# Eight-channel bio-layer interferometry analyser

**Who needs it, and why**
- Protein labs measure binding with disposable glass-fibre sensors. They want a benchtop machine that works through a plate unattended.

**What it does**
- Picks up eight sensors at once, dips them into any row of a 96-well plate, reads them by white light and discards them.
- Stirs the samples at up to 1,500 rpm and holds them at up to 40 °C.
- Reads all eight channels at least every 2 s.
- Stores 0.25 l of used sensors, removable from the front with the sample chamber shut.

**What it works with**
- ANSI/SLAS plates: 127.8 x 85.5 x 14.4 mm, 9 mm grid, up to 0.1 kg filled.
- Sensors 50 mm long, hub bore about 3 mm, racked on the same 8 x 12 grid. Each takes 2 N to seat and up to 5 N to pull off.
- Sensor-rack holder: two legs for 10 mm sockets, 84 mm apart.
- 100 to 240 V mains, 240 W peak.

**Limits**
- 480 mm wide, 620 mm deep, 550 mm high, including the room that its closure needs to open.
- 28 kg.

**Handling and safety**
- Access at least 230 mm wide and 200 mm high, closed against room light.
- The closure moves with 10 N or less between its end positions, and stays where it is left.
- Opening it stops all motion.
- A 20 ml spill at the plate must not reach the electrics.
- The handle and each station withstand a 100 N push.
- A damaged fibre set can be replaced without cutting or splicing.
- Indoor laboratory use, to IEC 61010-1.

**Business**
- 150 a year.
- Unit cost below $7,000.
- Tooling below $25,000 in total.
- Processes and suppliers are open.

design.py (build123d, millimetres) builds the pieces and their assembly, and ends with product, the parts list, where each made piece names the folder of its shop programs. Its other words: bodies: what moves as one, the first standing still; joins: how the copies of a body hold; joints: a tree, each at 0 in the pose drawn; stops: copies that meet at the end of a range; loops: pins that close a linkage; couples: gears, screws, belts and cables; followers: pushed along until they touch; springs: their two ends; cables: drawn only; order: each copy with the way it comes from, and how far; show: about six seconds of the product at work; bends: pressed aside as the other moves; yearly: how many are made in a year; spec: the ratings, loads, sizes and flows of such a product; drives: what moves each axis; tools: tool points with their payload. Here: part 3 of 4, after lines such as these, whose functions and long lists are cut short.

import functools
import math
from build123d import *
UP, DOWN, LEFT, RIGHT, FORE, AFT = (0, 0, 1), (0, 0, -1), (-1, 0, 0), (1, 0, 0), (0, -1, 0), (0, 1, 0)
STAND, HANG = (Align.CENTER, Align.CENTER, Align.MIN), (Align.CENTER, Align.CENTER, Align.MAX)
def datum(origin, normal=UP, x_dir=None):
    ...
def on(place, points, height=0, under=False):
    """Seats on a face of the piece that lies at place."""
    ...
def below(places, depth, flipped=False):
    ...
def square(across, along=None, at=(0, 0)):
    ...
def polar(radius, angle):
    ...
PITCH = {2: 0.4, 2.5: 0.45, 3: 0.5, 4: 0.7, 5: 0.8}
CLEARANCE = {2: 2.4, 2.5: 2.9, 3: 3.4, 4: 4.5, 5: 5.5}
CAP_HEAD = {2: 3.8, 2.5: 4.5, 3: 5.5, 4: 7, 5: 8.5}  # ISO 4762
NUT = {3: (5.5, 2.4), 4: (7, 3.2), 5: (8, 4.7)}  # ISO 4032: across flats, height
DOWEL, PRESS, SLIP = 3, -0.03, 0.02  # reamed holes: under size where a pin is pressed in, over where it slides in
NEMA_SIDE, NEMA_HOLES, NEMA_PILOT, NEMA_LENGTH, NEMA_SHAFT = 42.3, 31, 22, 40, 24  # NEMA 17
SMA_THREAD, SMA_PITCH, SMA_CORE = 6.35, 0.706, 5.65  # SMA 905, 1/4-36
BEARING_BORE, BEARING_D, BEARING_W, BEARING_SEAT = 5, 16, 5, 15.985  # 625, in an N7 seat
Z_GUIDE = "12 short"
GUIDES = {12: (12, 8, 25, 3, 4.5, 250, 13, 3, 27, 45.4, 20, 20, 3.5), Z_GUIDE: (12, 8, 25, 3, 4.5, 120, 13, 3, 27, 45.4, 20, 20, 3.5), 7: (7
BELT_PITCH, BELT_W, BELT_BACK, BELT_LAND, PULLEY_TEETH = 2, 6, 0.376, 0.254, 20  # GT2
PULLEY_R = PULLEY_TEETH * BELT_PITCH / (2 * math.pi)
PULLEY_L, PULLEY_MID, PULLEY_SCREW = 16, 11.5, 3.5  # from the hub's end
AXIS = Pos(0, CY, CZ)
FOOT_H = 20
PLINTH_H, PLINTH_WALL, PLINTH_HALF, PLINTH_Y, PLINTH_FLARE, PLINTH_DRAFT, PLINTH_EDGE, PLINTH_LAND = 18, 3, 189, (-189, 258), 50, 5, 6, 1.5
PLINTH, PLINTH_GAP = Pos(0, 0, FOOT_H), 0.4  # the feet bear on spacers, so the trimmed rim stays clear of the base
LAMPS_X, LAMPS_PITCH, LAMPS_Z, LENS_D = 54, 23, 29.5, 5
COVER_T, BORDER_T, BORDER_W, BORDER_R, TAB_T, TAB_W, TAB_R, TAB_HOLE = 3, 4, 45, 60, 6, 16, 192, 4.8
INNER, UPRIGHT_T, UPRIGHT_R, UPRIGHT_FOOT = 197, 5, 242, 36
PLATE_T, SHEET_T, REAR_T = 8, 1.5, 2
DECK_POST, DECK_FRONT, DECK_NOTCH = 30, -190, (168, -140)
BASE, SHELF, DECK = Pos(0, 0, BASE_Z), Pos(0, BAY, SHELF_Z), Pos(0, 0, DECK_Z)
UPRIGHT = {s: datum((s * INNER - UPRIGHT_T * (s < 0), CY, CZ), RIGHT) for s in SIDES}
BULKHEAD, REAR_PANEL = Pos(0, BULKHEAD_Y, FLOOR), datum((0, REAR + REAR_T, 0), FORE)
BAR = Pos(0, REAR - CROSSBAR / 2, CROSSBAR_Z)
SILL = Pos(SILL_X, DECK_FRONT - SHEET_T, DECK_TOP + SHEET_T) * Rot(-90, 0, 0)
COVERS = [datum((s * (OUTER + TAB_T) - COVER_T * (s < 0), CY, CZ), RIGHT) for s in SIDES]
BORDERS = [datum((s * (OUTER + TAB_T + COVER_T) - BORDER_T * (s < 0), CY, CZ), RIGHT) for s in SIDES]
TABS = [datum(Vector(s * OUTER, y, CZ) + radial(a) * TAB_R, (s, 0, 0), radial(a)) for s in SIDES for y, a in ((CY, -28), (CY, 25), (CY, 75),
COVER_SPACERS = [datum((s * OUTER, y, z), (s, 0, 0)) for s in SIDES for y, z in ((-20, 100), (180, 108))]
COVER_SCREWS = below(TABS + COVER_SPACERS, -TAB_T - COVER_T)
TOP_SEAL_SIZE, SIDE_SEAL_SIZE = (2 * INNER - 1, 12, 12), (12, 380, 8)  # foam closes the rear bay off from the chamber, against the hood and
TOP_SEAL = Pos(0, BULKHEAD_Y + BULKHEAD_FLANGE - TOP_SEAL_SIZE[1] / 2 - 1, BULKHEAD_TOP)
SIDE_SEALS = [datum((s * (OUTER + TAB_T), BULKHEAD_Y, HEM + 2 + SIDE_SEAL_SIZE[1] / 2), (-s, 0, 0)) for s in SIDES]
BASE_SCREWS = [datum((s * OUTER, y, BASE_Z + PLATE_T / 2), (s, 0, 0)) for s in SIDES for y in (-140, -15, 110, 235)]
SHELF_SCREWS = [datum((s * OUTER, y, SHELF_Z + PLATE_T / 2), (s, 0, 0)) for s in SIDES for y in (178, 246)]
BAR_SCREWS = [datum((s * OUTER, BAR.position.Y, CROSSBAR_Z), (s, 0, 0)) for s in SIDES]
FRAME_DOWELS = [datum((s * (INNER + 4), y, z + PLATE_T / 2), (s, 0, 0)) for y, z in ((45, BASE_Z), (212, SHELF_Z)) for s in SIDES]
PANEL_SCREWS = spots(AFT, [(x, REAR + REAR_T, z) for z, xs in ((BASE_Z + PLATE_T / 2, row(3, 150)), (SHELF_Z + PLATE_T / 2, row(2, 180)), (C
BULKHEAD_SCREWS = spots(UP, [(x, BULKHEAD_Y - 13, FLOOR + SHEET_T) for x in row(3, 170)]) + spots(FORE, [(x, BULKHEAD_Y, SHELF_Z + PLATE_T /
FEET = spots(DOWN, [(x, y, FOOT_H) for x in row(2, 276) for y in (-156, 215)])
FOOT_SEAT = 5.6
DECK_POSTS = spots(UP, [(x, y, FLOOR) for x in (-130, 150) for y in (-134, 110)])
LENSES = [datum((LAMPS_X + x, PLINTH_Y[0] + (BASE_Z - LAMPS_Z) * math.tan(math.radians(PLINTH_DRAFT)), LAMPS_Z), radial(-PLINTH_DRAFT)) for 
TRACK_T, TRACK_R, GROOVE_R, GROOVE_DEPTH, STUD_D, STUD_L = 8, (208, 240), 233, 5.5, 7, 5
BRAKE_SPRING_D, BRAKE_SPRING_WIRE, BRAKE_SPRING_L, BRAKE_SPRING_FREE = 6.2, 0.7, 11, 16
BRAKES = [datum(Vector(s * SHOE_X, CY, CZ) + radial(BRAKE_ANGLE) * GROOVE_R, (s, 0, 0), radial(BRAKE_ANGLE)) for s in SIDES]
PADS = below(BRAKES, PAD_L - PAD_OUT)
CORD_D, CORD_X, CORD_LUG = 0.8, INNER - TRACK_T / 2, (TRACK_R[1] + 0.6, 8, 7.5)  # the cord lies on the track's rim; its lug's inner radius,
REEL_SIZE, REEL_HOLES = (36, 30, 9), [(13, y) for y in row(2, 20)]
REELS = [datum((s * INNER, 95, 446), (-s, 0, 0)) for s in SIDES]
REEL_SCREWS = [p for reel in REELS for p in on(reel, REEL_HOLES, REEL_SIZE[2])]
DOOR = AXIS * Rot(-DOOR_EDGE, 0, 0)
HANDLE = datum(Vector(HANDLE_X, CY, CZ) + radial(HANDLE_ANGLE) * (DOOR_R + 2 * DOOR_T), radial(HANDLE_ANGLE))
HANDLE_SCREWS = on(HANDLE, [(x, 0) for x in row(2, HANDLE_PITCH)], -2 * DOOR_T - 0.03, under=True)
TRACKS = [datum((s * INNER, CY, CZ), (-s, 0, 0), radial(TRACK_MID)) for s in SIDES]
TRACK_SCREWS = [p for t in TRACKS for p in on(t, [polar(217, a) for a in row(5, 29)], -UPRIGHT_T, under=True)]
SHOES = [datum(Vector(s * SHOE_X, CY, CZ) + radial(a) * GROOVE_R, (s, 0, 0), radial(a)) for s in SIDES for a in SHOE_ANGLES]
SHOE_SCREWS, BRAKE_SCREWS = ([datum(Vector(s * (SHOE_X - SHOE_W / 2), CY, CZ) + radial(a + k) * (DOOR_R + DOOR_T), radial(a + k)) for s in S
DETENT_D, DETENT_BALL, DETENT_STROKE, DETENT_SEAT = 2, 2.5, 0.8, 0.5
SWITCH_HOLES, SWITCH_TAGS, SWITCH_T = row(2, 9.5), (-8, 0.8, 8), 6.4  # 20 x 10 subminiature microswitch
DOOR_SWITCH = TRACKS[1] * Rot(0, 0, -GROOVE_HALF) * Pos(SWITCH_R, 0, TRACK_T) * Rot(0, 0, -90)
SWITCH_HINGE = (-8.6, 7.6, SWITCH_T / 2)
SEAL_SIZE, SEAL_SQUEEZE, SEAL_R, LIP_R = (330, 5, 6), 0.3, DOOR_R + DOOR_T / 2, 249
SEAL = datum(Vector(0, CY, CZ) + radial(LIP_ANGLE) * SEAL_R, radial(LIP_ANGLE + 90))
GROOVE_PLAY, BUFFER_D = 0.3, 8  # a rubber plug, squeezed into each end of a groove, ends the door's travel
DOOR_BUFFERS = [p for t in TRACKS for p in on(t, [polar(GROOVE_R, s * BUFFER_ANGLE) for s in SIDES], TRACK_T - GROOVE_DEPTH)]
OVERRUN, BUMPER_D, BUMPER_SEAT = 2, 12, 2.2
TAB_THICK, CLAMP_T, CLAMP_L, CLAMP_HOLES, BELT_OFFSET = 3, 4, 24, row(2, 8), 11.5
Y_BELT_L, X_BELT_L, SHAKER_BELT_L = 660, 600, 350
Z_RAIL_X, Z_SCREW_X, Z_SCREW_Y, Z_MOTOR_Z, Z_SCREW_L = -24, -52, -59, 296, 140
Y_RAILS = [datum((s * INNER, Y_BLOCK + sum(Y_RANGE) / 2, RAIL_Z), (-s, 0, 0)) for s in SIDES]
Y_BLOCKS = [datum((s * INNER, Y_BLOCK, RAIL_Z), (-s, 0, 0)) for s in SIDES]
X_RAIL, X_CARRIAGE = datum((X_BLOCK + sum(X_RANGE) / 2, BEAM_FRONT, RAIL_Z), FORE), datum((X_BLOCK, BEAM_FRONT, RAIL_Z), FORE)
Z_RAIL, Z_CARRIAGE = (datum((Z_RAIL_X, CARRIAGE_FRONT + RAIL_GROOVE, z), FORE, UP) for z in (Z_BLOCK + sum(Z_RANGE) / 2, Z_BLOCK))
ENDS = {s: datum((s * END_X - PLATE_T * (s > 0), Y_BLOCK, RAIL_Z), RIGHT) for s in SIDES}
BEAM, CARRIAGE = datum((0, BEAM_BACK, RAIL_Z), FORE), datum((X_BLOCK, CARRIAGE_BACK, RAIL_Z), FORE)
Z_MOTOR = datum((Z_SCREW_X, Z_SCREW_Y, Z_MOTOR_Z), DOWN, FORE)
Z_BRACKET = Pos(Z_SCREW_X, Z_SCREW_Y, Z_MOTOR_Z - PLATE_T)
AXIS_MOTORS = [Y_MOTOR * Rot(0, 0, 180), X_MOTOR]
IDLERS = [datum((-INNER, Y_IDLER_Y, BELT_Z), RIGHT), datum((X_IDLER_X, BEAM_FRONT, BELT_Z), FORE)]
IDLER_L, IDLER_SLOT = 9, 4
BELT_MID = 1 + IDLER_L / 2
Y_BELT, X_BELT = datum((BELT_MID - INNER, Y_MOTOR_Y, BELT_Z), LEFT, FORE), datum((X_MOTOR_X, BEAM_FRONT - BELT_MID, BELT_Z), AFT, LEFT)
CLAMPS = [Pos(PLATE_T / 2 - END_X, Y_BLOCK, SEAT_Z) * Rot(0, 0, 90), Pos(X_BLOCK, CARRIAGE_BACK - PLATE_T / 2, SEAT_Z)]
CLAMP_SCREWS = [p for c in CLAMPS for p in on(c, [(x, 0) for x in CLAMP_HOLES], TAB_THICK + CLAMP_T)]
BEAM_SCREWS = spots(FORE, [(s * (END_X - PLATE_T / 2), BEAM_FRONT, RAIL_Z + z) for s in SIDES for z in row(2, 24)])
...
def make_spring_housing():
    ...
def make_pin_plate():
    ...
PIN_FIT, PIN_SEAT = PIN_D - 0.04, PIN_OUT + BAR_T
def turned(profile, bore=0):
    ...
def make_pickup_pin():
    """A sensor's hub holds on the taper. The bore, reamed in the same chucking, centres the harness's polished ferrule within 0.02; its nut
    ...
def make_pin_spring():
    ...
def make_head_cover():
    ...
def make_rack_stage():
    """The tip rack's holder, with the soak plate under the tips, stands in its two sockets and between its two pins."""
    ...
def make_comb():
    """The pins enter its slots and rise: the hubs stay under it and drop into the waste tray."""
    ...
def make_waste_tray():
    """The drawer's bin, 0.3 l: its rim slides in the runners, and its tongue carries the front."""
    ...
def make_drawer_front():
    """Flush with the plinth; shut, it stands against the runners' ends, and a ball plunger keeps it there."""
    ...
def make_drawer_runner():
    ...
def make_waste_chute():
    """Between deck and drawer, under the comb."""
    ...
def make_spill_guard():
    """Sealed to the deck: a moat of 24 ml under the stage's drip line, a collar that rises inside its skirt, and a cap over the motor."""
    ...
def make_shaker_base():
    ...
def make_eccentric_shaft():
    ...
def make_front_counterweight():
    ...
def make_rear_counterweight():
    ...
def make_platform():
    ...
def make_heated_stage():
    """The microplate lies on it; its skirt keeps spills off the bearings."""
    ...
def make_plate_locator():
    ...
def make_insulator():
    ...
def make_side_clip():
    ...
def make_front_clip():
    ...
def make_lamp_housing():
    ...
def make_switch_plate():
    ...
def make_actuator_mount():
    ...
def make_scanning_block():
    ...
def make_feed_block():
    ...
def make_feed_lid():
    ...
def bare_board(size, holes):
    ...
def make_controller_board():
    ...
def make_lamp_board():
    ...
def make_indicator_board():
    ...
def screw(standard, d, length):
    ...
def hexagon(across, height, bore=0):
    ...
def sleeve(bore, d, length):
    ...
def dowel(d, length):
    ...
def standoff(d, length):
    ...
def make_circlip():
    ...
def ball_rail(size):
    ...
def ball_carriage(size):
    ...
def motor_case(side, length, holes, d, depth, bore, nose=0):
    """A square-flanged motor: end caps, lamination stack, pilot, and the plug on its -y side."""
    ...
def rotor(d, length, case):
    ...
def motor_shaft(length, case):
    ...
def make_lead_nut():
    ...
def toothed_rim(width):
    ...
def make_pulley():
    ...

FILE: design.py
def make_idler_wheel():
    with BuildPart() as wheel:
        add(turned([(18, -4.25), (18, -3.5), (9, -3.5), (9, 3.5), (18, 3.5), (18, 4.25)]))
        add(toothed_rim(7))
        Hole(3.55)
    return wheel.part


def timing_belt(length):
    """Endless GT2 over two equal pulleys, the first at the origin and the second along x."""
    wrap = PULLEY_TEETH * BELT_PITCH / 2
    span = length / 2 - wrap

    def place(s, h):
        side, s = divmod(s, length / 2)
        x, y = polar(PULLEY_R + h, 90 - max(0, s - span) / wrap * 180)
        return (span - x - min(s, span), -y) if side else (x + min(s, span), y)

    tooth = ((-0.62, 0), (-0.35, 0.7), (0.35, 0.7), (0.62, 0))
    with BuildPart() as belt:
        with BuildSketch():
            with Locations((span / 2, 0)):
                SlotCenterToCenter(span, 2 * (PULLEY_R + BELT_BACK))
            Polygon(*[place(s + 1 + u, -BELT_LAND - v) for s in range(0, length, BELT_PITCH) for u, v in tooth][::-1], align=None, mode=Mode.SUBTRACT)
        extrude(amount=BELT_W / 2, both=True)
    return belt.part


def rubber_foot(d, height, size, grip):
    with BuildPart() as foot:
        add(turned([(d, 0), (d - height * 0.2, height)], CLEARANCE[size]))
        drill([Pos(0, 0, height)], CAP_HEAD[size] + 1.5, height - grip)
    return foot.part


def make_bearing_ring():
    with BuildPart() as ring:
        Torus((BEARING_D + RING_CORD) / 2, RING_CORD / 2)
    return ring.part


def make_spring_reel():
    """The spring and its drum are inside; the cord leaves by the nozzle."""
    length, width, height = REEL_SIZE
    with BuildPart() as reel:
        with BuildSketch():
            RectangleRounded(length, width, 4)
        extrude(amount=height)
        with Locations(datum((-length / 2, 0, INNER - CORD_X), LEFT)):
            Cylinder(2.5, 3, align=STAND)
        clear(on(Pos(), REEL_HOLES, height), 3, height)
    return reel.part


def make_home_sensor():
    with BuildPart() as sensor:
        with BuildSketch():
            SlotOverall(26, 7)
        extrude(amount=SENSOR_EAR)
        slab((-6.7, 6.7), (SENSOR_PLUG, 12.5), (0, 7))
        slab((-2.5, 2.5), (3, 12.5), (0, 7), Mode.SUBTRACT)
        clear(on(Pos(), SENSOR_HOLES, SENSOR_EAR), 3, SENSOR_EAR - 0.1)
    return sensor.part


def make_encoder():
    with BuildPart() as board:
        add(bare_board((16, 36), ENCODER_HOLES))
        Box(4, 5, 1, align=HANG)
    return board.part


def make_plunger_body():
    with BuildPart() as body:
        add(turned([(3.4, -9), (4, -8.7), (4, -0.3), (3.4, 0)]))
        drill([Pos()], DETENT_BALL + 0.1, 5.5, 0.15)
        drill([Pos()], DETENT_BALL - 0.05, 0.15)
        slab((-2, 2), (-0.3, 0.3), (-9, -8.3), Mode.SUBTRACT)
    return body.part


def make_plunger_ball():
    with BuildPart() as ball:
        with Locations((0, 0, DETENT_STROKE - DETENT_BALL / 2)):
            Sphere(DETENT_BALL / 2)
    return ball.part


def make_door_switch():
    with BuildPart() as switch:
        slab((-9.9, 9.9), (-2.9, 7.3), (0, SWITCH_T))
        for x in SWITCH_TAGS:
            slab((x - 0.25, x + 0.25), (-9.3, 0), (1.6, 4.8))
        clear(on(Pos(), [(x, 0) for x in SWITCH_HOLES], SWITCH_T), 2, SWITCH_T)
        with Locations(SWITCH_HINGE):
            Cylinder(0.65, 3.8, mode=Mode.SUBTRACT)
    return switch.part


def make_switch_lever():
    with BuildPart() as lever:
        with Locations(Location(SWITCH_HINGE, (0, 0, 12.5))):
            Cylinder(0.6, 3.6)
            Box(16, 0.3, 3.6, align=(Align.MIN, Align.CENTER, Align.CENTER))
    return lever.part


def pad(width, length, height):
    with BuildPart() as part:
        with BuildSketch():
            RectangleRounded(width, length, min(width, length) / 17)
        extrude(amount=height)
    return part.part

def make_bulb():
    with BuildPart() as bulb:
        add(turned([(3, -26), (9, -23), (9, -10), (7, -4)]))
        with Locations((-2, 0, -4), (2, 0, -4)):
            Cylinder(0.35, 6, align=STAND)
    return bulb.part


def make_bulb_holder():
    with BuildPart() as holder:
        add(turned([(17, -4), (17, 0), (34, 0), (34, 2), (17, 2), (17, 6)]))
        clear(on(Pos(), SOCKET_HOLES, 2), 3, 2)
        drill(on(Pos(), [(-2, 0), (2, 0)], 3), 0.7, 7)
    return holder.part


def make_lens():
    with BuildPart() as lens:
        with Locations((0, 0, 1.6)):
            Sphere(4.2)
        Cylinder(3, 3, align=HANG, mode=Mode.INTERSECT)
    return lens.part


def make_fibre_plug():
    with BuildPart() as plug:
        add(turned([(SMA_THREAD, -6), (SMA_THREAD, 0), (6, 0), (6, 14), (4, FIBRE_PLUG)]))
        add(hexagon(8, 8))
    return plug.part


def make_pin_ferrule():
    """A leg of the harness ends in this polished tube; its nut turns on it."""
    with BuildPart() as ferrule:
        add(turned([(PIN_NUT_D, PIN_L - PIN_NUT_GRIP), (PIN_NUT_D, PIN_L + 3), (3, PIN_L + 3), (2, PIN_FERRULE_TOP)]))
        drill([Pos(0, 0, PIN_L)], PIN_D, PIN_NUT_GRIP)
        Cylinder(PIN_FERRULE_D / 2, PIN_L, align=STAND)
    return ferrule.part


def make_fibre_array():
    with BuildPart() as array:
        Box(ARRAY_W, FEED_L, ARRAY_T)
        with Locations(datum((0, FEED_L / 2, 0), AFT)):
            Cylinder(TRUNK_D / 2, BOOT_L, align=STAND)
    return array.part


def make_spectrometer():
    width, depth, height = SPECTROMETER_SIZE
    with BuildPart() as unit:
        with BuildSketch():
            RectangleRounded(width, depth, 3)
        extrude(amount=-height)
        with Locations(datum((-width / 2, 0, -SPECTROMETER_PORT), LEFT)):
            Cylinder(4, 10, align=STAND)
        drill(on(Pos(), SPECTROMETER_HOLES), 3, 5)
    return unit.part


def make_power_supply():
    length, width, height = SUPPLY_SIZE
    with BuildPart() as supply:
        slab((-length / 2, length / 2 - 17), (-width / 2, width / 2), (0, height))
        Box(length, width, 1.5, align=STAND)
        with Locations(*SUPPLY_TERMINALS):
            Box(15, 9.5, TERMINAL_H - 2.5, align=STAND)
            Cylinder(3.3, TERMINAL_H, align=STAND)
        with BuildSketch(Plane.XY.offset(height)):
            with Locations((26, 0)):
                with GridLocations(8, 0, 14, 1):
                    SlotOverall(90, 4, rotation=90)
            with Locations((-70, 0)):
                Circle(30)
                Circle(12, mode=Mode.SUBTRACT)
        extrude(amount=-2, mode=Mode.SUBTRACT)
        drill(on(Pos(), SUPPLY_HOLES, under=True), 4, 4)
    return supply.part


def make_terminal_cover():
    """Clips over the supply's strip; a barrier parts mains from 24 V, and each wire has a hole."""
    (x, first), (_, last) = SUPPLY_TERMINALS[0], SUPPLY_TERMINALS[-1]
    barrier, top = (SUPPLY_TERMINALS[5][1] + SUPPLY_TERMINALS[6][1]) / 2, TERMINAL_H + 4
    with BuildPart() as cover:
        slab((x - 8.4, x + 8.4), (first - 5.75, last + 5.75), (8, top))
        slab((x - 7.5, x + 7.5), (first - 4.75, last + 4.75), (8, top - 1), Mode.SUBTRACT)
        slab((x - 7.5, x + 7.5), (barrier - 0.5, barrier + 0.5), (TERMINAL_H - 2.5, top))
        drill(on(Pos(), SUPPLY_TERMINALS[2:5] + SUPPLY_TERMINALS[6:], top), 4.6, 1)
    return cover.part


def make_inlet_boot():
    """It is stretched over the inlet's body, and grips each wire."""
    width, length, wall = INLET_CUT[0] - 2, INLET_CUT[1] - 2, 2
    with BuildPart() as boot:
        with BuildSketch(Plane.XY.offset(-7)):
            RectangleRounded(width + 2 * wall, length + 2 * wall, 1.5 + wall)
        extrude(amount=-INLET_DEPTH - 6 - wall)
        with BuildSketch(Plane.XY.offset(-7)):
            RectangleRounded(width, length, 1.5)
        extrude(amount=-INLET_DEPTH - 6, mode=Mode.SUBTRACT)
        drill(on(Pos(), INLET_TABS, -INLET_DEPTH), 3, 16)
    return boot.part


def make_mains_inlet():
    with BuildPart() as inlet:
        with BuildSketch() as flange:
            Polygon((-15.5, -26), (15.5, -26), (26, 0), (15.5, 26), (-15.5, 26), (-26, 0), align=None)
            fillet(flange.vertices(), 4)
        extrude(amount=3)
        with BuildSketch():
            RectangleRounded(INLET_CUT[0] - 0.4, INLET_CUT[1] - 0.4, 2.3)
        extrude(amount=-INLET_DEPTH)
        with BuildSketch(Plane.XY.offset(3)):
            Polygon((-12.3, -21.8), (12.3, -21.8), (12.3, -10.2), (7.3, -5.2), (-7.3, -5.2), (-12.3, -10.2), align=None)
        extrude(amount=-16.5, mode=Mode.SUBTRACT)
        with Locations((-7, -15.5, -14), (7, -15.5, -14), (0, -11.5, -14)):
            Box(2, 4, 15.5, align=STAND)
        slab((-12, 12), (-3.7, 4.3), (3, 3.6))  # fuse drawer
        with BuildSketch(Plane.XZ.offset(-14)):  # rocker
            Polygon((-9, 3), (9, 3), (9, 3.6), (0, 4), (-9, 6.5), align=None)
        extrude(amount=6.3, both=True)
        with Locations(*[(x, y, -INLET_DEPTH) for x, y in INLET_TABS]):
            Box(0.8, 4.8, 8, align=HANG)
        countersink(on(Pos(), INLET_HOLES, 3), 3, 3)
    return inlet.part


def make_earth_tag():
    with BuildPart() as tag:
        add(sleeve(4.3, 8, TAG_T))
        slab((-2, 2), (3, EARTH_TAG), (0, TAG_T))
    return tag.part


def make_fan():
    with BuildPart() as fan:
        with BuildSketch(Plane.XY, Plane.XY.offset(FAN_T - 4)):
            RectangleRounded(FAN_SIDE, FAN_SIDE, 3.5)
        extrude(amount=4)
        Cylinder(FAN_SIDE / 2 - 0.2, FAN_T, align=STAND)
        with Locations(*FAN_HOLES):
            Cylinder(4, FAN_T, align=STAND)
        Hole(FAN_SIDE / 2 - 1.8)
        Cylinder(17.5, FAN_T - 0.5, align=STAND)
        with PolarLocations(28, 4):
            Box(22, 4, 3, align=STAND)
        with PolarLocations(26.5, 7):
            with Locations((0, 0, 14)):
                Box(20, 22, 1.2, rotation=(40, 0, 0))
        clear(on(Pos(), FAN_HOLES, FAN_T), 4, FAN_T)
    return fan.part


def p_clip_for(bore):
    with BuildPart() as clip:
        slab((-5, CLIP_REACH), (-5, 5), (0, CLIP_TAB))
        with BuildSketch(Plane.XZ):
            with Locations((CLIP_REACH, CLIP_HEIGHT)):
                Circle(CLIP_HEIGHT)
        extrude(amount=5, both=True)
        drill([datum((CLIP_REACH, 5, CLIP_HEIGHT), AFT)], bore, 10)
        clear([Pos(0, 0, CLIP_TAB)], 4, CLIP_TAB)
    return clip.part


def make_grommet():
    return turned([(21, -SHEET_T - 2), (21, -SHEET_T), (GROMMET_HOLE, -SHEET_T), (GROMMET_HOLE, 0), (21, 0), (21, 2)], 12)


# Screws by what they hold: standard, thread, length, seats
CAP, BUTTON, FLAT, GRUB = "ISO4762", "ISO7380", "ISO10642", "ISO4026"
SCREWS = {
    "Frame screw": (FLAT, 4, 16, BASE_SCREWS + SHELF_SCREWS + BAR_SCREWS), "Panel screw": (BUTTON, 4, 12, PANEL_SCREWS), "Bulkhead screw": (BUTTON, 4, 8, BULKHEAD_SCREWS),
    "Deck screw": (BUTTON, 4, 8, below(DECK_POSTS, -DECK_POST - SHEET_T)), "Foot screw": (CAP, 5, 30, below(FEET, -FOOT_SEAT)), "Cover screw": (BUTTON, 3, 14, COVER_SCREWS),
    "Track screw": (FLAT, 3, 12, TRACK_SCREWS), "Shoe screw": (BUTTON, 3, 12, SHOE_SCREWS + BRAKE_SCREWS), "Reel screw": (CAP, 3, 14, REEL_SCREWS), "Handle screw": (BUTTON, 4, 14, HANDLE_SCREWS),
    "Door switch screw": (CAP, 2, 12, on(DOOR_SWITCH, [(x, 0) for x in SWITCH_HOLES], SWITCH_T)),
    "Y rail screw": (CAP, 3, 8, Y_RAIL_SCREWS), "X rail screw": (CAP, 3, 8, X_RAIL_SCREWS), "Z rail screw": (CAP, 3, 8, Z_RAIL_SCREWS), "Scan rail screw": (CAP, 2, 6, SCAN_RAIL_SCREWS),
    "Bridge end screw": (CAP, 3, 8, END_SCREWS), "Carriage screw": (CAP, 3, 8, X_CARRIAGE_SCREWS), "Slide screw": (CAP, 3, 6, Z_CARRIAGE_SCREWS), "Scan block screw": (CAP, 2, 12, carriage_screws(7, SCANNER, SCAN_T)),
    "Bumper screw": (CAP, 3, 6, below(Y_BUMPERS + X_BUMPERS + Z_BUMPERS, -BUMPER_SEAT)), "Sensor screw": (CAP, 3, 8, sum(SENSOR_SCREWS, [])),
    "Beam screw": (CAP, 4, 16, BEAM_SCREWS), "Z bracket screw": (CAP, 4, 16, Z_BRACKET_SCREWS), "Bracket screw": (CAP, 4, 10, BRACKET_FOOT_SCREWS),
    "Y motor screw": (CAP, 3, 6, BRACKET_UNIT_SCREWS[:4]), "X motor screw": (CAP, 3, 12, X_MOTOR_SCREWS), "Z motor screw": (CAP, 3, 12, Z_MOTOR_SCREWS),
    "Y idler screw": (CAP, 5, 20, below(IDLERS[:1], -1 - IDLER_L)), "X idler screw": (CAP, 5, 25, below(IDLERS[1:], -1 - IDLER_L)), "Clamp screw": (CAP, 3, 12, CLAMP_SCREWS), "Set screw": (GRUB, 3, 5, SET_SCREWS),
    "Lead nut screw": (CAP, 3, 10, LEAD_NUT_SCREWS), "Nut bracket screw": (CAP, 3, 30, NUT_BRACKET_SCREWS), "Head screw": (CAP, 4, 30, HEAD_SCREWS), "Pin plate screw": (FLAT, 3, 30, PIN_PLATE_SCREWS),
    "Head cover screw": (BUTTON, 3, 6, below(HEAD_COVER_POSTS, -HEAD_COVER_POST - HEAD_COVER_T)),
    "Rack screw": (FLAT, 4, 12, below(RACK_POSTS, RACK_RIM - RACK_T - RACK_POST)), "Comb screw": (CAP, 4, 10, COMB_SCREWS),
    "Runner screw": (CAP, 3, 16, RUNNER_SCREWS), "Drawer screw": (FLAT, 3, 10, DRAWER_SCREWS), "Chute screw": (CAP, 3, 10, CHUTE_SCREWS),
    "Mount screw": (CAP, 4, 12, MOUNT_SCREWS), "Shaker motor screw": (CAP, 3, 16, SHAKER_MOTOR_SCREWS), "Encoder screw": (BUTTON, 3, 6, below(ENCODER_POSTS, -ENCODER_POST - BOARD_T)),
    "Stage screw": (FLAT, 3, 10, STAGE_SCREWS), "Plate clip screw": (BUTTON, 3, 4, LEAF_SCREWS[SIDE_LEAF] + LEAF_SCREWS[FRONT_LEAF]),
    "Lamp screw": (CAP, 3, 8, BRACKET_UNIT_SCREWS[4:]), "Holder screw": (CAP, 3, 8, on(SOCKET, SOCKET_HOLES, 2)), "Spectrometer screw": (CAP, 3, 16, SPECTROMETER_SCREWS),
    "Switch plate screw": (CAP, 4, 12, SUBPLATE_SCREWS), "Actuator mount screw": (FLAT, 3, 12, ACTUATOR_MOUNT_SCREWS), "Actuator screw": (CAP, 2.5, 10, ACTUATOR_SCREWS), "Feed screw": (CAP, 3, 20, FEED_SCREWS), "Ferrule screw": (GRUB, 2.5, 5, [FERRULE_SCREW]),
    "Supply screw": (CAP, 4, 5, on(SUPPLY, SUPPLY_HOLES, -SHEET_T, under=True)), "Inlet screw": (FLAT, 3, 10, on(INLET, INLET_HOLES, 3)), "Earth screw": (BUTTON, 4, 20, [EARTH]), "Bond screw": (CAP, 4, 8, below([BOND], -TAG_T)),
    "Fan screw": (BUTTON, 4, 35, on(FAN, FAN_HOLES, -REAR_T, under=True)), "Board screw": (BUTTON, 3, 6, below(BOARD_POSTS, -BOARD_POST - BOARD_T)), "Indicator screw": (BUTTON, 3, 12, INDICATOR_SCREWS),
    "Bulkhead clip screw": (BUTTON, 4, 10, BULKHEAD_CLIP_SCREWS), "P-clip screw": (BUTTON, 4, 8, P_CLIP_SCREWS)}
NUTS = {"Idler nut": (5, below(IDLERS[:1], UPRIGHT_T, True) + below(IDLERS[1:], PLATE_T, True)), "Inlet nut": (3, on(INLET, INLET_HOLES, -REAR_T, under=True)), "Fan nut": (4, on(FAN, FAN_HOLES, FAN_T)),
        "Earth nut": (4, below([EARTH], REAR_T, True) + below([EARTH_SEAT, EARTH_BONDS[1]], -TAG_T)), "P-clip nut": (4, below(BULKHEAD_CLIPS, -CLIP_TAB)), "Drawer nut": (3, below(DRAWER_SCREWS, DRAWER_GRIP + WASTE_WALL, True))}
POSTS = {"Deck post": (4, DECK_POST, ALL_DECK_POSTS), "Rack post": (4, RACK_POST, RACK_POSTS), "Board post": (3, BOARD_POST, BOARD_POSTS), "Encoder post": (3, ENCODER_POST, ENCODER_POSTS), "Head cover post": (3, HEAD_COVER_POST, HEAD_COVER_POSTS),
         "Shaker mount": (4, MOUNT_H, MOUNTS), "Stage spacer": (3, round(STAGE_SPACER), below(STAGE_SCREWS, STAGE_T + STAGE_SPACER)), "Boot post": (4, BOOT_POST, BOOT_POSTS)}
SPACERS = {"Cover spacer": (3, 12, TAB_T, COVER_SPACERS), "Spectrometer spacer": (3, 6, SPECTROMETER_SPACER, on(SPECTROMETER, SPECTROMETER_HOLES)), "Indicator spacer": (3, 6, INDICATOR_SPACER, below(INDICATOR_SCREWS, BOARD_T + INDICATOR_SPACER)),
           "Foot spacer": (5, 10, PLINTH_H - PLINTH_WALL, below(FEET, PLINTH_WALL, True))}
DOWELS = {"Frame dowel": (DOWEL, 12, FRAME_DOWELS), "Head dowel": (DOWEL, 10, HEAD_DOWELS), "Guide dowel": (DOWEL, 30, PIN_DOWELS), "Home flag": (DOWEL, 16, FLAGS[:2] + FLAGS[3:]), "Z home flag": (DOWEL, 12, FLAGS[2:3]), "Rack pin": (5, 20, RACK_PINS),
          "Carriage dowel": (DOWEL, 12, CARRIAGE_DOWELS), "Switch dowel": (DOWEL, 10, SWITCH_DOWELS)}
HARDWARE = {**SCREWS, **NUTS, **POSTS, **SPACERS, **DOWELS}


def hardware(name):
    """All copies of one screw, nut, post, spacer or dowel."""
    *sizes, places = HARDWARE[name]
    if name in SCREWS:
        shape = screw(*sizes)
    elif name in NUTS:
        shape = hexagon(*NUT[sizes[0]], sizes[0])
    elif name in POSTS:
        shape = standoff(*sizes)
    elif name in SPACERS:
        shape = sleeve(sizes[0] + 0.25, *sizes[1:])
    else:
        shape, places = dowel(*sizes), below(places, sizes[1])
    return [place * shape for place in places]


if __name__ == "__main__":
    tab, cover, border, shoe, track, bracket = make_hood_tab(), make_side_cover(), make_side_border(), make_door_shoe(), make_door_track(), make_angle_bracket()
    belt_tab, belt_clamp, pin, spring, shaft, weight = make_belt_tab(), make_belt_clamp(), make_pickup_pin(), make_pin_spring(), make_eccentric_shaft(), make_rear_counterweight()
    long_rail, long_carriage, pulley, idler, sensor, p_clip, fibre_clamp, circlip = ball_rail(12), ball_carriage(12), make_pulley(), make_idler_wheel(), make_home_sensor(), p_clip_for(CLIP_D), p_clip_for(TRUNK_D), make_circlip()
    brake_block, brake_pad, brake_spring, reel, runner, locator = make_brake_block(), make_brake_pad(), make_brake_spring(), make_spring_reel(), make_drawer_runner(), make_plate_locator()
    pin_ferrule, bearing_ring, side_seal = make_pin_ferrule(), make_bearing_ring(), pad(*SIDE_SEAL_SIZE)
    stepper, stepper_shaft = motor_case(NEMA_SIDE, NEMA_LENGTH, NEMA_HOLES, 3, 4.5, BEARING_BORE), motor_shaft(NEMA_SHAFT, NEMA_LENGTH)
    inner_ring, outer_ring, foot, bumper = sleeve(BEARING_BORE, 8.5, BEARING_W), sleeve(8.6, BEARING_D, BEARING_W), rubber_foot(25, FOOT_H, 5, FOOT_SEAT), rubber_foot(BUMPER_D, 6, 3, BUMPER_SEAT)
    plunger, ball, grommet, thermistor, idler_sleeve, idler_washer = make_plunger_body(), make_plunger_ball(), make_grommet(), pad(4, 8, 2), sleeve(5.05, 7, IDLER_L), sleeve(5.3, 10, 1)
    light_pipe = turned([(LENS_D - 0.2, -8), (LENS_D + 0.08, -3.5), (LENS_D + 0.08, 0), (6.5, 0), (6.5, 0.5), (4, 1.3)])
    door_buffer, shim, motor_washer, earth_tag = sleeve(0, BUFFER_D, STUD_L), sleeve(BEARING_BORE + 0.05, 8, LIP), sleeve(3.2, 7, WASHER_T), make_earth_tag()
    assembly = Compound(children=[
        BASE * make_base_plate(),  # Base plate-1
        UPRIGHT[-1] * make_left_upright(),  # Left upright-1
        UPRIGHT[1] * make_right_upright(),  # Right upright-1
        SHELF * make_optics_shelf(),  # Optics shelf-1
        BAR * make_crossbar(),  # Crossbar-1
        BULKHEAD * make_bulkhead(),  # Bulkhead-1
        DECK * make_deck(),  # Deck-1
        SILL * make_sill(),  # Sill-1
        REAR_PANEL * make_rear_panel(),  # Rear panel-1
        AXIS * make_hood(),  # Hood-1
        *[place * tab for place in TABS],  # Hood tab
        *[place * cover for place in COVERS],  # Side cover
        *[place * border for place in BORDERS],  # Side border
        TOP_SEAL * pad(*TOP_SEAL_SIZE),  # Top seal-1
        *[place * side_seal for place in SIDE_SEALS],  # Side seal
        PLINTH * make_plinth(),  # Plinth-1
        *[place * foot for place in FEET],  # Foot
        *[place * light_pipe for place in LENSES],  # Light pipe
        DOOR * make_door_pane(),  # Door pane-1
        DOOR * make_door_rail(),  # Door rail-1
        HANDLE * make_handle(),  # Handle-1
        *[place * shoe for place in SHOES],  # Door shoe
        *[place * brake_block for place in BRAKES],  # Brake block
        *[place * brake_pad for place in PADS],  # Brake pad
        *[place * brake_spring for place in below(PADS, BRAKE_SPRING_L)],  # Brake spring
        *[place * reel for place in REELS],  # Spring reel
        *[place * track for place in TRACKS],  # Door track
        *[place * door_buffer for place in DOOR_BUFFERS],  # Door buffer
        *[place * plunger for place in ALL_PLUNGERS],  # Plunger
        *[place * ball for place in ALL_PLUNGERS],  # Plunger ball
        DOOR_SWITCH * make_door_switch(),  # Door switch-1
        DOOR_SWITCH * make_switch_lever(),  # Switch lever-1
        SEAL * pad(*SEAL_SIZE),  # Light seal-1
        *[place * long_rail for place in Y_RAILS + [X_RAIL]],  # Long rail
        *[place * long_carriage for place in Y_BLOCKS + [X_CARRIAGE]],  # Long rail carriage
        Z_RAIL * ball_rail(Z_GUIDE),  # Z rail-1
        Z_CARRIAGE * ball_carriage(Z_GUIDE),  # Z rail carriage-1
        *[place * bumper for place in Y_BUMPERS + X_BUMPERS + Z_BUMPERS],  # Bumper
        *[place * sensor for place in SENSORS],  # Home sensor
        ENDS[-1] * make_left_bridge_end(),  # Left bridge end-1
        ENDS[1] * make_right_bridge_end(),  # Right bridge end-1
        BEAM * make_bridge_beam(),  # Bridge beam-1
        CARRIAGE * make_carriage_plate(),  # Carriage plate-1
        *[place * bracket for place in BRACKETS],  # Angle bracket
        *[place * stepper for place in AXIS_MOTORS],  # Axis motor
        *[place * stepper_shaft for place in AXIS_MOTORS],  # Axis motor shaft
        *[place * pulley for place in PULLEYS],  # Pulley
        *[place * idler for place in below(IDLERS, -BELT_MID)],  # Idler
        *[place * idler_sleeve for place in below(IDLERS, -1)],  # Idler sleeve
        *[place * idler_washer for place in IDLERS],  # Idler washer
        Y_BELT * timing_belt(Y_BELT_L),  # Y belt-1
        X_BELT * timing_belt(X_BELT_L),  # X belt-1
        *[place * belt_tab for place in CLAMPS],  # Belt tab
        *[place * belt_clamp for place in below(CLAMPS, -TAB_THICK)],  # Belt clamp
        Z_BRACKET * make_z_motor_bracket(),  # Z motor bracket-1
        Z_MOTOR * motor_case(NEMA_SIDE, NEMA_LENGTH, NEMA_HOLES, 3, 4.5, 8),  # Z motor-1
        Z_MOTOR * rotor(8, Z_SCREW_L, NEMA_LENGTH),  # Lead screw-1
        LEAD_NUT * make_lead_nut(),  # Lead nut-1
        NUT_BRACKET * make_nut_bracket(),  # Nut bracket-1

        SLIDE * make_slide_plate(),  # Slide plate-1
        HEAD * make_head_block(),  # Head block-1
        HOUSING * make_spring_housing(),  # Spring housing-1
        PIN_PLATE * make_pin_plate(),  # Pin plate-1
        *[place * pin for place in PINS],  # Pickup pin
        *[place * pin_ferrule for place in PINS],  # Pin ferrule
        *[place * spring for place in below(PINS, -PIN_SEAT - PIN_COLLAR_H)],  # Pin spring
        HEAD_COVER * make_head_cover(),  # Head cover-1
        RACK * make_rack_stage(),  # Rack stage-1
        COMB * make_comb(),  # Comb-1
        WASTE * make_waste_tray(),  # Waste tray-1
        DRAWER * make_drawer_front(),  # Drawer front-1
        *[place * runner for place in RUNNERS],  # Drawer runner
        CHUTE * make_waste_chute(),  # Waste chute-1
        GUARD * make_spill_guard(),  # Spill guard-1
        SHAKER * make_shaker_base(),  # Shaker base-1
        *[place * shaft for place in CRANKS],  # Eccentric shaft
        WEIGHTS[0] * make_front_counterweight(),  # Front counterweight-1
        *[place * weight for place in WEIGHTS[1:]],  # Rear counterweight
        *[place * shim for place in SHIMS],  # Bearing spacer
        *[place * motor_washer for place in below(SHAKER_MOTOR_SCREWS, WASHER_T)],  # Motor washer
        *[place * inner_ring for place in BEARINGS],  # Inner ring
        *[place * outer_ring for place in BEARINGS],  # Outer ring
        *[place * bearing_ring for place in BEARING_RINGS],  # Bearing ring
        *[place * circlip for place in CLIPS],  # Circlip
        SHAKER_MOTOR * motor_case(NEMA_SIDE, SHAKER_MOTOR_L, NEMA_HOLES, 3, 6, BEARING_BORE),  # Shaker motor-1
        SHAKER_MOTOR * motor_shaft(SHAKER_T + SHAFT_UNDER, SHAKER_MOTOR_L),  # Shaker motor shaft-1
        SHAKER_BELT * timing_belt(SHAKER_BELT_L),  # Shaker belt-1
        CRANKS[2] * Pos(0, 0, -SHAFT_UNDER - 2.5) * sleeve(0, 6, 2.5),  # Index magnet-1
        CRANKS[2] * Pos(0, 0, -ENCODER_POST) * Rot(0, 180, 0) * make_encoder(),  # Index encoder-1
        PLATFORM * make_platform(),  # Platform-1
        STAGE * make_heated_stage(),  # Heated stage-1
        *[place * locator for place in LOCATORS],  # Plate locator
        STAGE_UNDER * pad(*HEATER, HEATER_T),  # Heater-1
        STAGE_UNDER * Pos(0, 0, HEATER_T) * make_insulator(),  # Insulator-1
        CUT_OUT * pad(7.5, 20, 4),  # Thermal cut-out-1
        *[place * thermistor for place in THERMISTORS],  # Thermistor
        LEAVES[SIDE_LEAF] * make_side_clip(),  # Side clip-1
        LEAVES[FRONT_LEAF] * make_front_clip(),  # Front clip-1
        LAMP * make_lamp_housing(),  # Lamp housing-1
        LAMP * Pos(0, 0, LAMP_WELL - LAMP_L + LENS_SEAT[1]) * make_lens(),  # Lens-1
        SOCKET * make_bulb_holder(),  # Bulb holder-1
        SOCKET * make_bulb(),  # Bulb-1
        LAMP * Pos(0, 0, LAMP_SPIGOT) * make_fibre_plug(),  # Fibre plug-1
        SCANNER * make_switch_plate(),  # Switch plate-1
        SCANNER * ball_rail(7),  # Scan rail-1
        SCANNER * ball_carriage(7),  # Scan rail carriage-1
        SCAN_HEAD * make_scanning_block(),  # Scanning block-1
        FERRULE * sleeve(0, FERRULE_D, FERRULE_L),  # Output ferrule-1
        ACTUATOR * make_actuator_mount(),  # Actuator mount-1
        ACTUATOR_CASE * motor_case(*ACTUATOR_SIZE, ACTUATOR_HOLES, 2.5, 4.5, 5, 14),  # Scan actuator-1
        ACTUATOR * turned([(5, -12), (5, ROD_OUT), (3, ROD_OUT), (3, ROD_OUT + 5)]),  # Actuator rod-1
        FEED * make_feed_block(),  # Feed block-1
        FEED * Pos(0, 0, FIBRE_Z) * make_fibre_array(),  # Fibre array-1
        FEED * Pos(0, 0, FIBRE_Z + ARRAY_T / 2) * pad(ARRAY_W - 1, FEED_L - 4, ARRAY_PAD),  # Array pad-1
        FEED * Pos(0, 0, FEED_H) * make_feed_lid(),  # Feed lid-1
        SPECTROMETER * make_spectrometer(),  # Spectrometer-1
        HEAT_SHIELD * pad(SPECTROMETER_SIZE[0] - 6, SPECTROMETER_SIZE[2], HEAT_SHIELD_T),  # Heat shield-1
        SUPPLY * make_power_supply(),  # Power supply-1
        SUPPLY * make_terminal_cover(),  # Terminal cover-1
        INLET * make_mains_inlet(),  # Mains inlet-1
        INLET * make_inlet_boot(),  # Inlet boot-1
        *[place * earth_tag for place in (EARTH_SEAT, BOND, *EARTH_BONDS)],  # Earth tag
        FAN * make_fan(),  # Fan-1
        CONTROLLER * make_controller_board(),  # Controller board-1
        LAMP_BOARD * make_lamp_board(),  # Lamp board-1
        INDICATOR * make_indicator_board(),  # Indicator board-1
        *[place * grommet for place in GROMMETS],  # Grommet
        *[place * p_clip for place in P_CLIPS],  # P-clip
        *[place * fibre_clamp for place in FIBRE_CLAMPS],  # Fibre clamp
        *hardware("Frame screw"),  # Frame screw
        *hardware("Panel screw"),  # Panel screw
        *hardware("Bulkhead screw"),  # Bulkhead screw
        *hardware("Deck screw"),  # Deck screw
        *hardware("Foot screw"),  # Foot screw
        *hardware("Cover screw"),  # Cover screw
        *hardware("Track screw"),  # Track screw
        *hardware("Shoe screw"),  # Shoe screw
        *hardware("Reel screw"),  # Reel screw
        *hardware("Handle screw"),  # Handle screw
        *hardware("Door switch screw"),  # Door switch screw
        *hardware("Y rail screw"),  # Y rail screw
        *hardware("X rail screw"),  # X rail screw
        *hardware("Z rail screw"),  # Z rail screw
        *hardware("Scan rail screw"),  # Scan rail screw
        *hardware("Bridge end screw"),  # Bridge end screw
        *hardware("Carriage screw"),  # Carriage screw
        *hardware("Slide screw"),  # Slide screw
        *hardware("Scan block screw"),  # Scan block screw
        *hardware("Bumper screw"),  # Bumper screw
        *hardware("Sensor screw"),  # Sensor screw
        *hardware("Beam screw"),  # Beam screw
        *hardware("Z bracket screw"),  # Z bracket screw
        *hardware("Bracket screw"),  # Bracket screw
        *hardware("Y motor screw"),  # Y motor screw
        *hardware("X motor screw"),  # X motor screw
        *hardware("Z motor screw"),  # Z motor screw
        *hardware("Y idler screw"),  # Y idler screw
        *hardware("X idler screw"),  # X idler screw
        *hardware("Clamp screw"),  # Clamp screw
        *hardware("Set screw"),  # Set screw
        *hardware("Lead nut screw"),  # Lead nut screw
        *hardware("Nut bracket screw"),  # Nut bracket screw
        *hardware("Head screw"),  # Head screw
        *hardware("Pin plate screw"),  # Pin plate screw
        *hardware("Head cover screw"),  # Head cover screw
        *hardware("Rack screw"),  # Rack screw
        *hardware("Comb screw"),  # Comb screw
        *hardware("Runner screw"),  # Runner screw
        *hardware("Drawer screw"),  # Drawer screw
        *hardware("Chute screw"),  # Chute screw
        *hardware("Mount screw"),  # Mount screw
        *hardware("Shaker motor screw"),  # Shaker motor screw
        *hardware("Encoder screw"),  # Encoder screw
        *hardware("Stage screw"),  # Stage screw
        *hardware("Plate clip screw"),  # Plate clip screw
        *hardware("Lamp screw"),  # Lamp screw
        *hardware("Holder screw"),  # Holder screw
        *hardware("Spectrometer screw"),  # Spectrometer screw
        *hardware("Switch plate screw"),  # Switch plate screw
        *hardware("Actuator mount screw"),  # Actuator mount screw
        *hardware("Actuator screw"),  # Actuator screw
        *hardware("Feed screw"),  # Feed screw
        *hardware("Ferrule screw"),  # Ferrule screw
        *hardware("Supply screw"),  # Supply screw
        *hardware("Inlet screw"),  # Inlet screw
        *hardware("Earth screw"),  # Earth screw
        *hardware("Bond screw"),  # Bond screw
        *hardware("Fan screw"),  # Fan screw
        *hardware("Board screw"),  # Board screw
        *hardware("Indicator screw"),  # Indicator screw
        *hardware("Bulkhead clip screw"),  # Bulkhead clip screw
        *hardware("P-clip screw"),  # P-clip screw
        *hardware("Idler nut"),  # Idler nut
        *hardware("Inlet nut"),  # Inlet nut
        *hardware("Fan nut"),  # Fan nut
        *hardware("Earth nut"),  # Earth nut
        *hardware("P-clip nut"),  # P-clip nut
        *hardware("Drawer nut"),  # Drawer nut
        *hardware("Deck post"),  # Deck post
        *hardware("Rack post"),  # Rack post
        *hardware("Board post"),  # Board post
        *hardware("Encoder post"),  # Encoder post
        *hardware("Head cover post"),  # Head cover post
        *hardware("Shaker mount"),  # Shaker mount
        *hardware("Boot post"),  # Boot post
        *hardware("Cover spacer"),  # Cover spacer
        *hardware("Spectrometer spacer"),  # Spectrometer spacer
        *hardware("Stage spacer"),  # Stage spacer
        *hardware("Indicator spacer"),  # Indicator spacer
        *hardware("Foot spacer"),  # Foot spacer
        *hardware("Frame dowel"),  # Frame dowel
        *hardware("Head dowel"),  # Head dowel
        *hardware("Guide dowel"),  # Guide dowel
        *hardware("Carriage dowel"),  # Carriage dowel
        *hardware("Switch dowel"),  # Switch dowel
        *hardware("Home flag"),  # Home flag
        *hardware("Z home flag"),  # Z home flag
        *hardware("Rack pin"),  # Rack pin
    ])

# ---- Product
ALLOY, SHEET_ALLOY, ACETAL, STAINLESS = "aluminium 6061-T6", "aluminium 5052-H32", "acetal (POM)", "stainless steel 304"
WHITE, BLACK, BRIGHT = "#e4e6de plastic", "#17171c anodised aluminium", "aluminium"
MADE = {
    "Hood": ("ABS", WHITE), "Hood tab": ("ABS", WHITE), "Side cover": ("ABS", "#1f4f9c plastic"), "Side border": ("ABS", WHITE), "Plinth": ("ABS", WHITE),
    "Door pane": ("acrylic", "black plastic"),  # opaque, against the room's light
    "Door rail": ("ABS", WHITE), "Handle": (ALLOY, BRIGHT), "Door shoe": (ACETAL, "black plastic"), "Door track": (ACETAL, "black plastic"),
    "Sill": ("aluminium 6063-T6", BRIGHT), "Rear panel": (SHEET_ALLOY, "aluminium"), "Base plate": (ALLOY, BLACK), "Left upright": (ALLOY, BLACK), "Right upright": (ALLOY, BLACK),
    "Optics shelf": (ALLOY, BLACK), "Crossbar": (ALLOY, BLACK), "Bulkhead": (SHEET_ALLOY, BLACK), "Deck": (SHEET_ALLOY, BLACK),
    "Left bridge end": (ALLOY, BLACK), "Right bridge end": (ALLOY, BLACK), "Bridge beam": (ALLOY, BLACK), "Carriage plate": (ALLOY, BLACK), "Z motor bracket": (ALLOY, BLACK), "Nut bracket": (ALLOY, BLACK),
    "Angle bracket": (SHEET_ALLOY, BLACK), "Belt tab": (SHEET_ALLOY, BLACK), "Belt clamp": (ALLOY, BLACK), "Slide plate": (ALLOY, BLACK), "Head block": (ALLOY, "#4a4a4e anodised aluminium"),
    "Spring housing": (ACETAL, "black plastic"), "Pin plate": (ALLOY, BRIGHT), "Pickup pin": ("stainless steel 303", "stainless steel"), "Pin spring": (STAINLESS, "stainless steel"), "Head cover": (SHEET_ALLOY, "#5b4e48 paint"),
    "Rack stage": (ALLOY, BRIGHT), "Comb": (STAINLESS, "blackened steel"), "Waste tray": ("PP", "black plastic"), "Shaker base": ("mild steel S235", "black paint"), "Eccentric shaft": ("stainless steel 303", "stainless steel"),
    "Front counterweight": ("brass C360", "brass"), "Rear counterweight": ("brass C360", "brass"), "Platform": (ALLOY, BLACK), "Heated stage": (ALLOY, "#16306e anodised aluminium"), "Insulator": ("foam", "black foam"),
    "Side clip": ("stainless spring steel 301", "stainless steel"), "Front clip": ("stainless spring steel 301", "stainless steel"),
    "Lamp housing": (ALLOY, BLACK), "Switch plate": (ALLOY, BLACK), "Actuator mount": (ALLOY, BLACK), "Scanning block": (ALLOY, BLACK), "Feed block": (ALLOY, BLACK), "Feed lid": (SHEET_ALLOY, BLACK),
    "Controller board": ("FR4", "green"), "Lamp board": ("FR4", "green"), "Indicator board": ("FR4", "green"),
    "Brake block": (ACETAL, "black plastic"), "Brake pad": ("brass C360", "brass"), "Brake spring": (STAINLESS, "stainless steel"), "Plate locator": ("stainless steel 303", "stainless steel"),
    "Drawer front": ("PA12", "#e4e6de paint"), "Drawer runner": (ACETAL, "black plastic"), "Waste chute": ("PA12", "black plastic"), "Spill guard": ("PA12", "black paint")}


def point(place, local=(0, 0, 0)):
    return [round(v, 2) for v in (place * Pos(local)).position]


def heading(place, local=UP):
    return [round(v, 4) for v in (place * Pos(local)).position - place.position]


def thread(d, start, end, male=False, pitch=None):
    return {"male": male, "d": d, "pitch": pitch or PITCH[d], "from": list(start), "to": list(end)}


def tapped(points, d, top, depth):
    return [thread(d, (x, y, top), (x, y, top - depth)) for x, y in points]


def bought(name, material, finish, grams, *threads, **more):
    return {"bought": name, "material": material, "finish": finish, "grams": grams, **({"threads": list(threads)} if threads else {}), **more}


def guide(size, rail, carriage, grams):
    name = f"miniature ball rail {GUIDES[size][0]}, {GUIDES[size][5]} long, with one carriage"
    return {rail: bought(name, "hardened steel", "steel", grams[0]), carriage: bought(name, "hardened steel", "steel", grams[1], *tapped(square(*GUIDES[size][10:12]), GUIDES[size][3], GUIDES[size][6], GUIDES[size][12]))}


def belt(length):
    return bought(f"timing belt GT2, 6 wide, endless, {length} long", "rubber", "black rubber", round(length * 0.0075, 1), flexible=True)


STEPPER, SCREW_STEPPER = "hybrid stepper motor NEMA 17 with plug, 40 long, 1.7 A, 0.42 N m", "NEMA 17 stepper with lead screw Tr8 x 2 and flanged nut, 140 long, 1.7 A"
BRUSHLESS, CAPTIVE = "brushless motor 42 x 28 with built-in speed controller, 24 V 15 W, 0.05 N m, D shaft 5", "captive stepper linear actuator 28 x 32, 12 mm stroke, 0.67 A, 25 N"
PLUNGER, MICROSWITCH, IDLER = "ball plunger M4 x 9, slot, steel, 4 to 9 N", "lever microswitch 5 A, 20 long, with solder tags", "toothed idler GT2, 20 teeth, on ball bearings, bore 5"
METAL_SPACERS, STEEL_POSTS = {"Foot spacer": ("aluminium", BRIGHT, 2.7)}, ("Shaker mount", "Stage spacer")
BOUGHT = {
    **guide(12, "Long rail", "Long rail carriage", (163, 54)), **guide(7, "Scan rail", "Scan rail carriage", (9, 10)),
    **guide(Z_GUIDE, "Z rail", "Z rail carriage", (78, 54)),  # 36 N m static; the peak thrust, 108 from the pins, asks 16
    "Axis motor": bought(STEPPER, "steel", "blackened steel", 210, *tapped(square(NEMA_HOLES), 3, 0, 4.5)), "Axis motor shaft": bought(STEPPER, "steel", "steel", 70),
    "Z motor": bought(SCREW_STEPPER, "steel", "blackened steel", 210, *tapped(square(NEMA_HOLES), 3, 0, 4.5)), "Lead screw": bought(SCREW_STEPPER, "stainless steel", "stainless steel", 116), "Lead nut": bought(SCREW_STEPPER, "brass", "brass", 12),
    "Shaker motor": bought(BRUSHLESS, "steel", "blackened steel", 170, *tapped(square(NEMA_HOLES), 3, 0, 6)), "Shaker motor shaft": bought(BRUSHLESS, "steel", "steel", 37),
    "Scan actuator": bought(CAPTIVE, "steel", "blackened steel", 115, *tapped(square(ACTUATOR_HOLES), 2.5, 0, 4.5)),
    "Actuator rod": bought(CAPTIVE, "stainless steel", "stainless steel", 6, thread(3, (0, 0, ROD_OUT), (0, 0, ROD_OUT + 5), True)),
    "Pulley": bought("timing pulley GT2, 20 teeth, bore 5", "aluminium", BRIGHT, 6, thread(3, (8, 0, PULLEY_SCREW), (2.5, 0, PULLEY_SCREW))),
    "Idler": bought(IDLER, "aluminium", BRIGHT, 3), "Idler sleeve": bought(IDLER, "steel", "steel", 1.5), "Idler washer": {"bought": "ISO7089 M5"},
    "Y belt": belt(Y_BELT_L), "X belt": belt(X_BELT_L), "Shaker belt": belt(SHAKER_BELT_L),
    "Inner ring": {"bought": "BEARING 625"}, "Outer ring": {"bought": "BEARING 625"},  # each pair is one shielded ball bearing
    "Circlip": {"bought": "DIN6799 4"}, "Motor washer": {"bought": "ISO7089 M3"}, "Bearing spacer": bought("bearing spacer ring 5 x 8 x 1, steel", "steel", "steel", 0.24),
    "Index magnet": {"bought": "MAGNET 6x2.5"},  # magnetised across its diameter
    "Foot": bought("rubber foot 25 x 20 with steel washer, for M5", "rubber", "black rubber", 10), "Bumper": bought("rubber bumper 12 x 6 with steel washer, for M3", "rubber", "black rubber", 0.6),
    "Bearing ring": {"bought": f"ORING {BEARING_D}x{RING_CORD}"}, "Spring reel": bought("constant-force spring reel 2.5 N with 400 mm of coated steel cord", "PA6", "black plastic", 14),
    "Top seal": bought("self-adhesive open-cell foam strip 12 x 12", "foam", "black foam", 2.8), "Side seal": bought("self-adhesive open-cell foam strip 12 x 8", "foam", "black foam", 1.8),
    "Heat shield": bought("self-adhesive insulating foam pad, 6 thick", "foam", "black foam", 1.5), "Array pad": bought("self-adhesive silicone foam pad, 1.5 thick", "foam", "black foam", 0.02),
    "Plunger": bought(PLUNGER, "mild steel", "blackened steel", 0.67, thread(4, (0, 0, -9), (0, 0, 0), True)), "Plunger ball": bought(PLUNGER, "hardened steel", "steel", 0.064),
    "Door switch": bought(MICROSWITCH, "PA6", "black plastic", 1.8), "Switch lever": bought(MICROSWITCH, "stainless steel", "stainless steel", 0.15),
    "Light seal": bought("self-adhesive open-cell foam strip 5 x 6", "foam", "black foam", 0.5), "Door buffer": bought("round rubber cord 8, EPDM 50 Shore A, cut 5 long", "rubber", "black rubber", 0.29), "Light pipe": bought("press-in light pipe 5 mm, smoked", "PC", "#2a2a2c plastic", 0.25),
    "Home sensor": bought("slotted optical switch 5 V, 5 mm slot, with plug", "PC", "black plastic", 3), "Index encoder": bought("magnetic angle encoder module 5 V with index output", "FR4", "green", 2),
    "Heater": bought("self-adhesive foil heater 24 V 40 W", "silicone", "#b5482a rubber", 7), "Thermal cut-out": bought("bimetal thermal cut-out 60 C, 5 A, normally closed", "steel", "steel", 2),
    "Thermistor": bought("NTC thermistor 10k, surface type", "epoxy", "black plastic", 0.15),
    "Bulb": bought("tungsten halogen bulb G4 12 V 10 W", "glass", "clear", 1.5), "Bulb holder": bought("ceramic lamp holder G4 with flange", "ceramic", "white", 9), "Lens": bought("plano-convex lens 6 mm, f 8", "glass", "clear", 0.15),
    "Fibre plug": bought("SMA 905 plug and adapter of the eight-way branched fibre harness", "stainless steel", "stainless steel", 6, thread(SMA_THREAD, (0, 0, 0), (0, 0, -6), True, SMA_PITCH)),
    "Fibre array": bought("V-groove array of the harness with its boot, eight 200 um fibres at 0.8 mm", "glass", "clear", 2.5), "Output ferrule": bought("fibre ferrule 3 mm of a 600 um patch lead", "stainless steel", "stainless steel", 1.2),
    "Pin ferrule": bought("polished 2 mm probe ferrule of the harness, with union nut M4 x 0.5", "stainless steel", "stainless steel", 2.3, thread(PIN_D, (0, 0, PIN_L - PIN_NUT_GRIP), (0, 0, PIN_L), False, PIN_PITCH)),
    "Fibre clamp": bought("rubber-lined P-clip for 6 mm, 10 wide, M4", "steel", "blackened steel", 3),
    "Terminal cover": bought("clip-on terminal cover of the power supply, with barrier", "PC V0", "clear", 5, flexible=True), "Inlet boot": bought("insulating boot for a C14 inlet with switch", "rubber", "black rubber", 14, flexible=True),
    "Spectrometer": bought("miniature CCD spectrometer 5 V 0.5 W, USB with trigger input, SMA 905", "aluminium", "black paint", 190, *tapped(SPECTROMETER_HOLES, 3, 0, 5)),
    "Power supply": bought("enclosed power supply 100-240 V to 24 V 13.4 A 320 W, 215 x 115 x 30", "aluminium", BRIGHT, 900, *tapped(SUPPLY_HOLES, 4, 0, -4)),
    "Mains inlet": bought("IEC C14 inlet with two-pole switch and fuse T4A, pre-wired, 10 A 250 V", "PA6", "black plastic", 30),
    "Earth tag": bought("ring terminal M4", "copper", "tin", 0.6),  # each wire has a tag of its own, over a toothed washer that bites through to bare metal
    "Fan": bought("fan 80 x 25, 24 V 2 W", "PBT", "black plastic", 75), "Grommet": bought("rubber grommet for a 16 mm hole, 16 x 12, 1.5 mm panel", "rubber", "black rubber", 1.38, flexible=True),
    "P-clip": bought("nylon P-clip 7 mm, 10 wide, M4, black", "PA6", "black plastic", 0.7, flexible=True),
    **{name: {"bought": f"{standard} M{d}x{length}", "finish": "blackened steel" if name in ("Head cover screw", "Deck screw", "Supply screw") else "stainless steel"} for name, (standard, d, length, _) in SCREWS.items()},
    **{name: {"bought": f"ISO4032 M{d}"} for name, (d, _) in NUTS.items()}, **{name: {"bought": f"ISO2338 {d}x{length}"} for name, (d, length, _) in DOWELS.items()},
    **{name: bought(f"male-female hexagon standoff M{d} x {length} + {2 * d}, {material}", material, finish, round(0.0235 * d * d * length, 1), thread(d, (0, 0, 0), (0, 0, -2 * d), True), *tapped([(0, 0)], d, length, 2 * d))
       for name, (d, length, _) in POSTS.items() for material, finish in [("stainless steel", "stainless steel") if name in STEEL_POSTS else ("brass", "nickel")]},
    **{name: bought(f"round spacer M{d} x {length}, outside {outside}, {material}", material, finish, round(0.00075 * density * (outside ** 2 - d ** 2) * length, 2))
       for name, (d, outside, length, _) in SPACERS.items() for material, finish, density in [METAL_SPACERS.get(name, ("PA6", "black plastic", 1.14))]}}


def copies(name, first=1, last=None):
    """Copies first to last of a piece; all of them, if it is hardware and no number is given."""
    last = last or (len(HARDWARE[name][-1]) if name in HARDWARE and first == 1 else first)
    return [f"{name}-{k}" for k in range(first, last + 1)]


def of(*names):
    return [copy for name in names for copy in ([name] if name[-1].isdigit() else copies(name))]


def put(way, *names, travel=60, **more):
    return [{"put": of(*names) if names[0][0] != "@" else list(names), "from": [round(v, 4) for v in way], "travel": travel, **more}]


def fit(name, first=1, last=None):
    """Hardware goes in along its own axis, all that point one way in one step."""
    steps = {}
    for copy in copies(name, first, last):
        steps.setdefault(tuple(heading(HARDWARE[name][-1][int(copy.rsplit("-")[-1]) - 1])), []).append(copy)
    return [{"put": names, "from": list(way), "travel": HARDWARE[name][2] + 4 if name in SCREWS else 20} for way, names in steps.items()]


def screw_rail(name, first, last, carriage, shift):
    """The screws beside a rail's carriage go in first; then it is pushed aside for the rest."""
    size, place = CARRIAGES[carriage]
    step, = fit(name, first, last)
    under = [copy for copy, seat in zip(step["put"], HARDWARE[name][-1][first - 1:]) if abs((place.inverse() * seat).position.X) < GUIDES[size][9] / 2 + 3]
    return [{**step, "put": [copy for copy in step["put"] if copy not in under]}, {**step, "put": under, "aside": {carriage: list(shift)}}]


def group(name, *steps):
    return [{"group": name, "steps": sum(steps, [])}]


def start(*names):
    return [{"put": of(*names)}]


def wound(name):
    return [{"put": of(name), "in_place": "wound"}]


def hinge(name, parent, place, axis, **more):
    return {"name": name, "type": "hinge", "on": parent, "moves": name, "at": point(place), "axis": list(axis), **more}


def slide(name, parent, moves, place, axis, travel, **more):
    return {"name": name, "type": "slide", "on": parent, "moves": moves, "at": point(place), "axis": list(axis), "range": list(travel), **more}
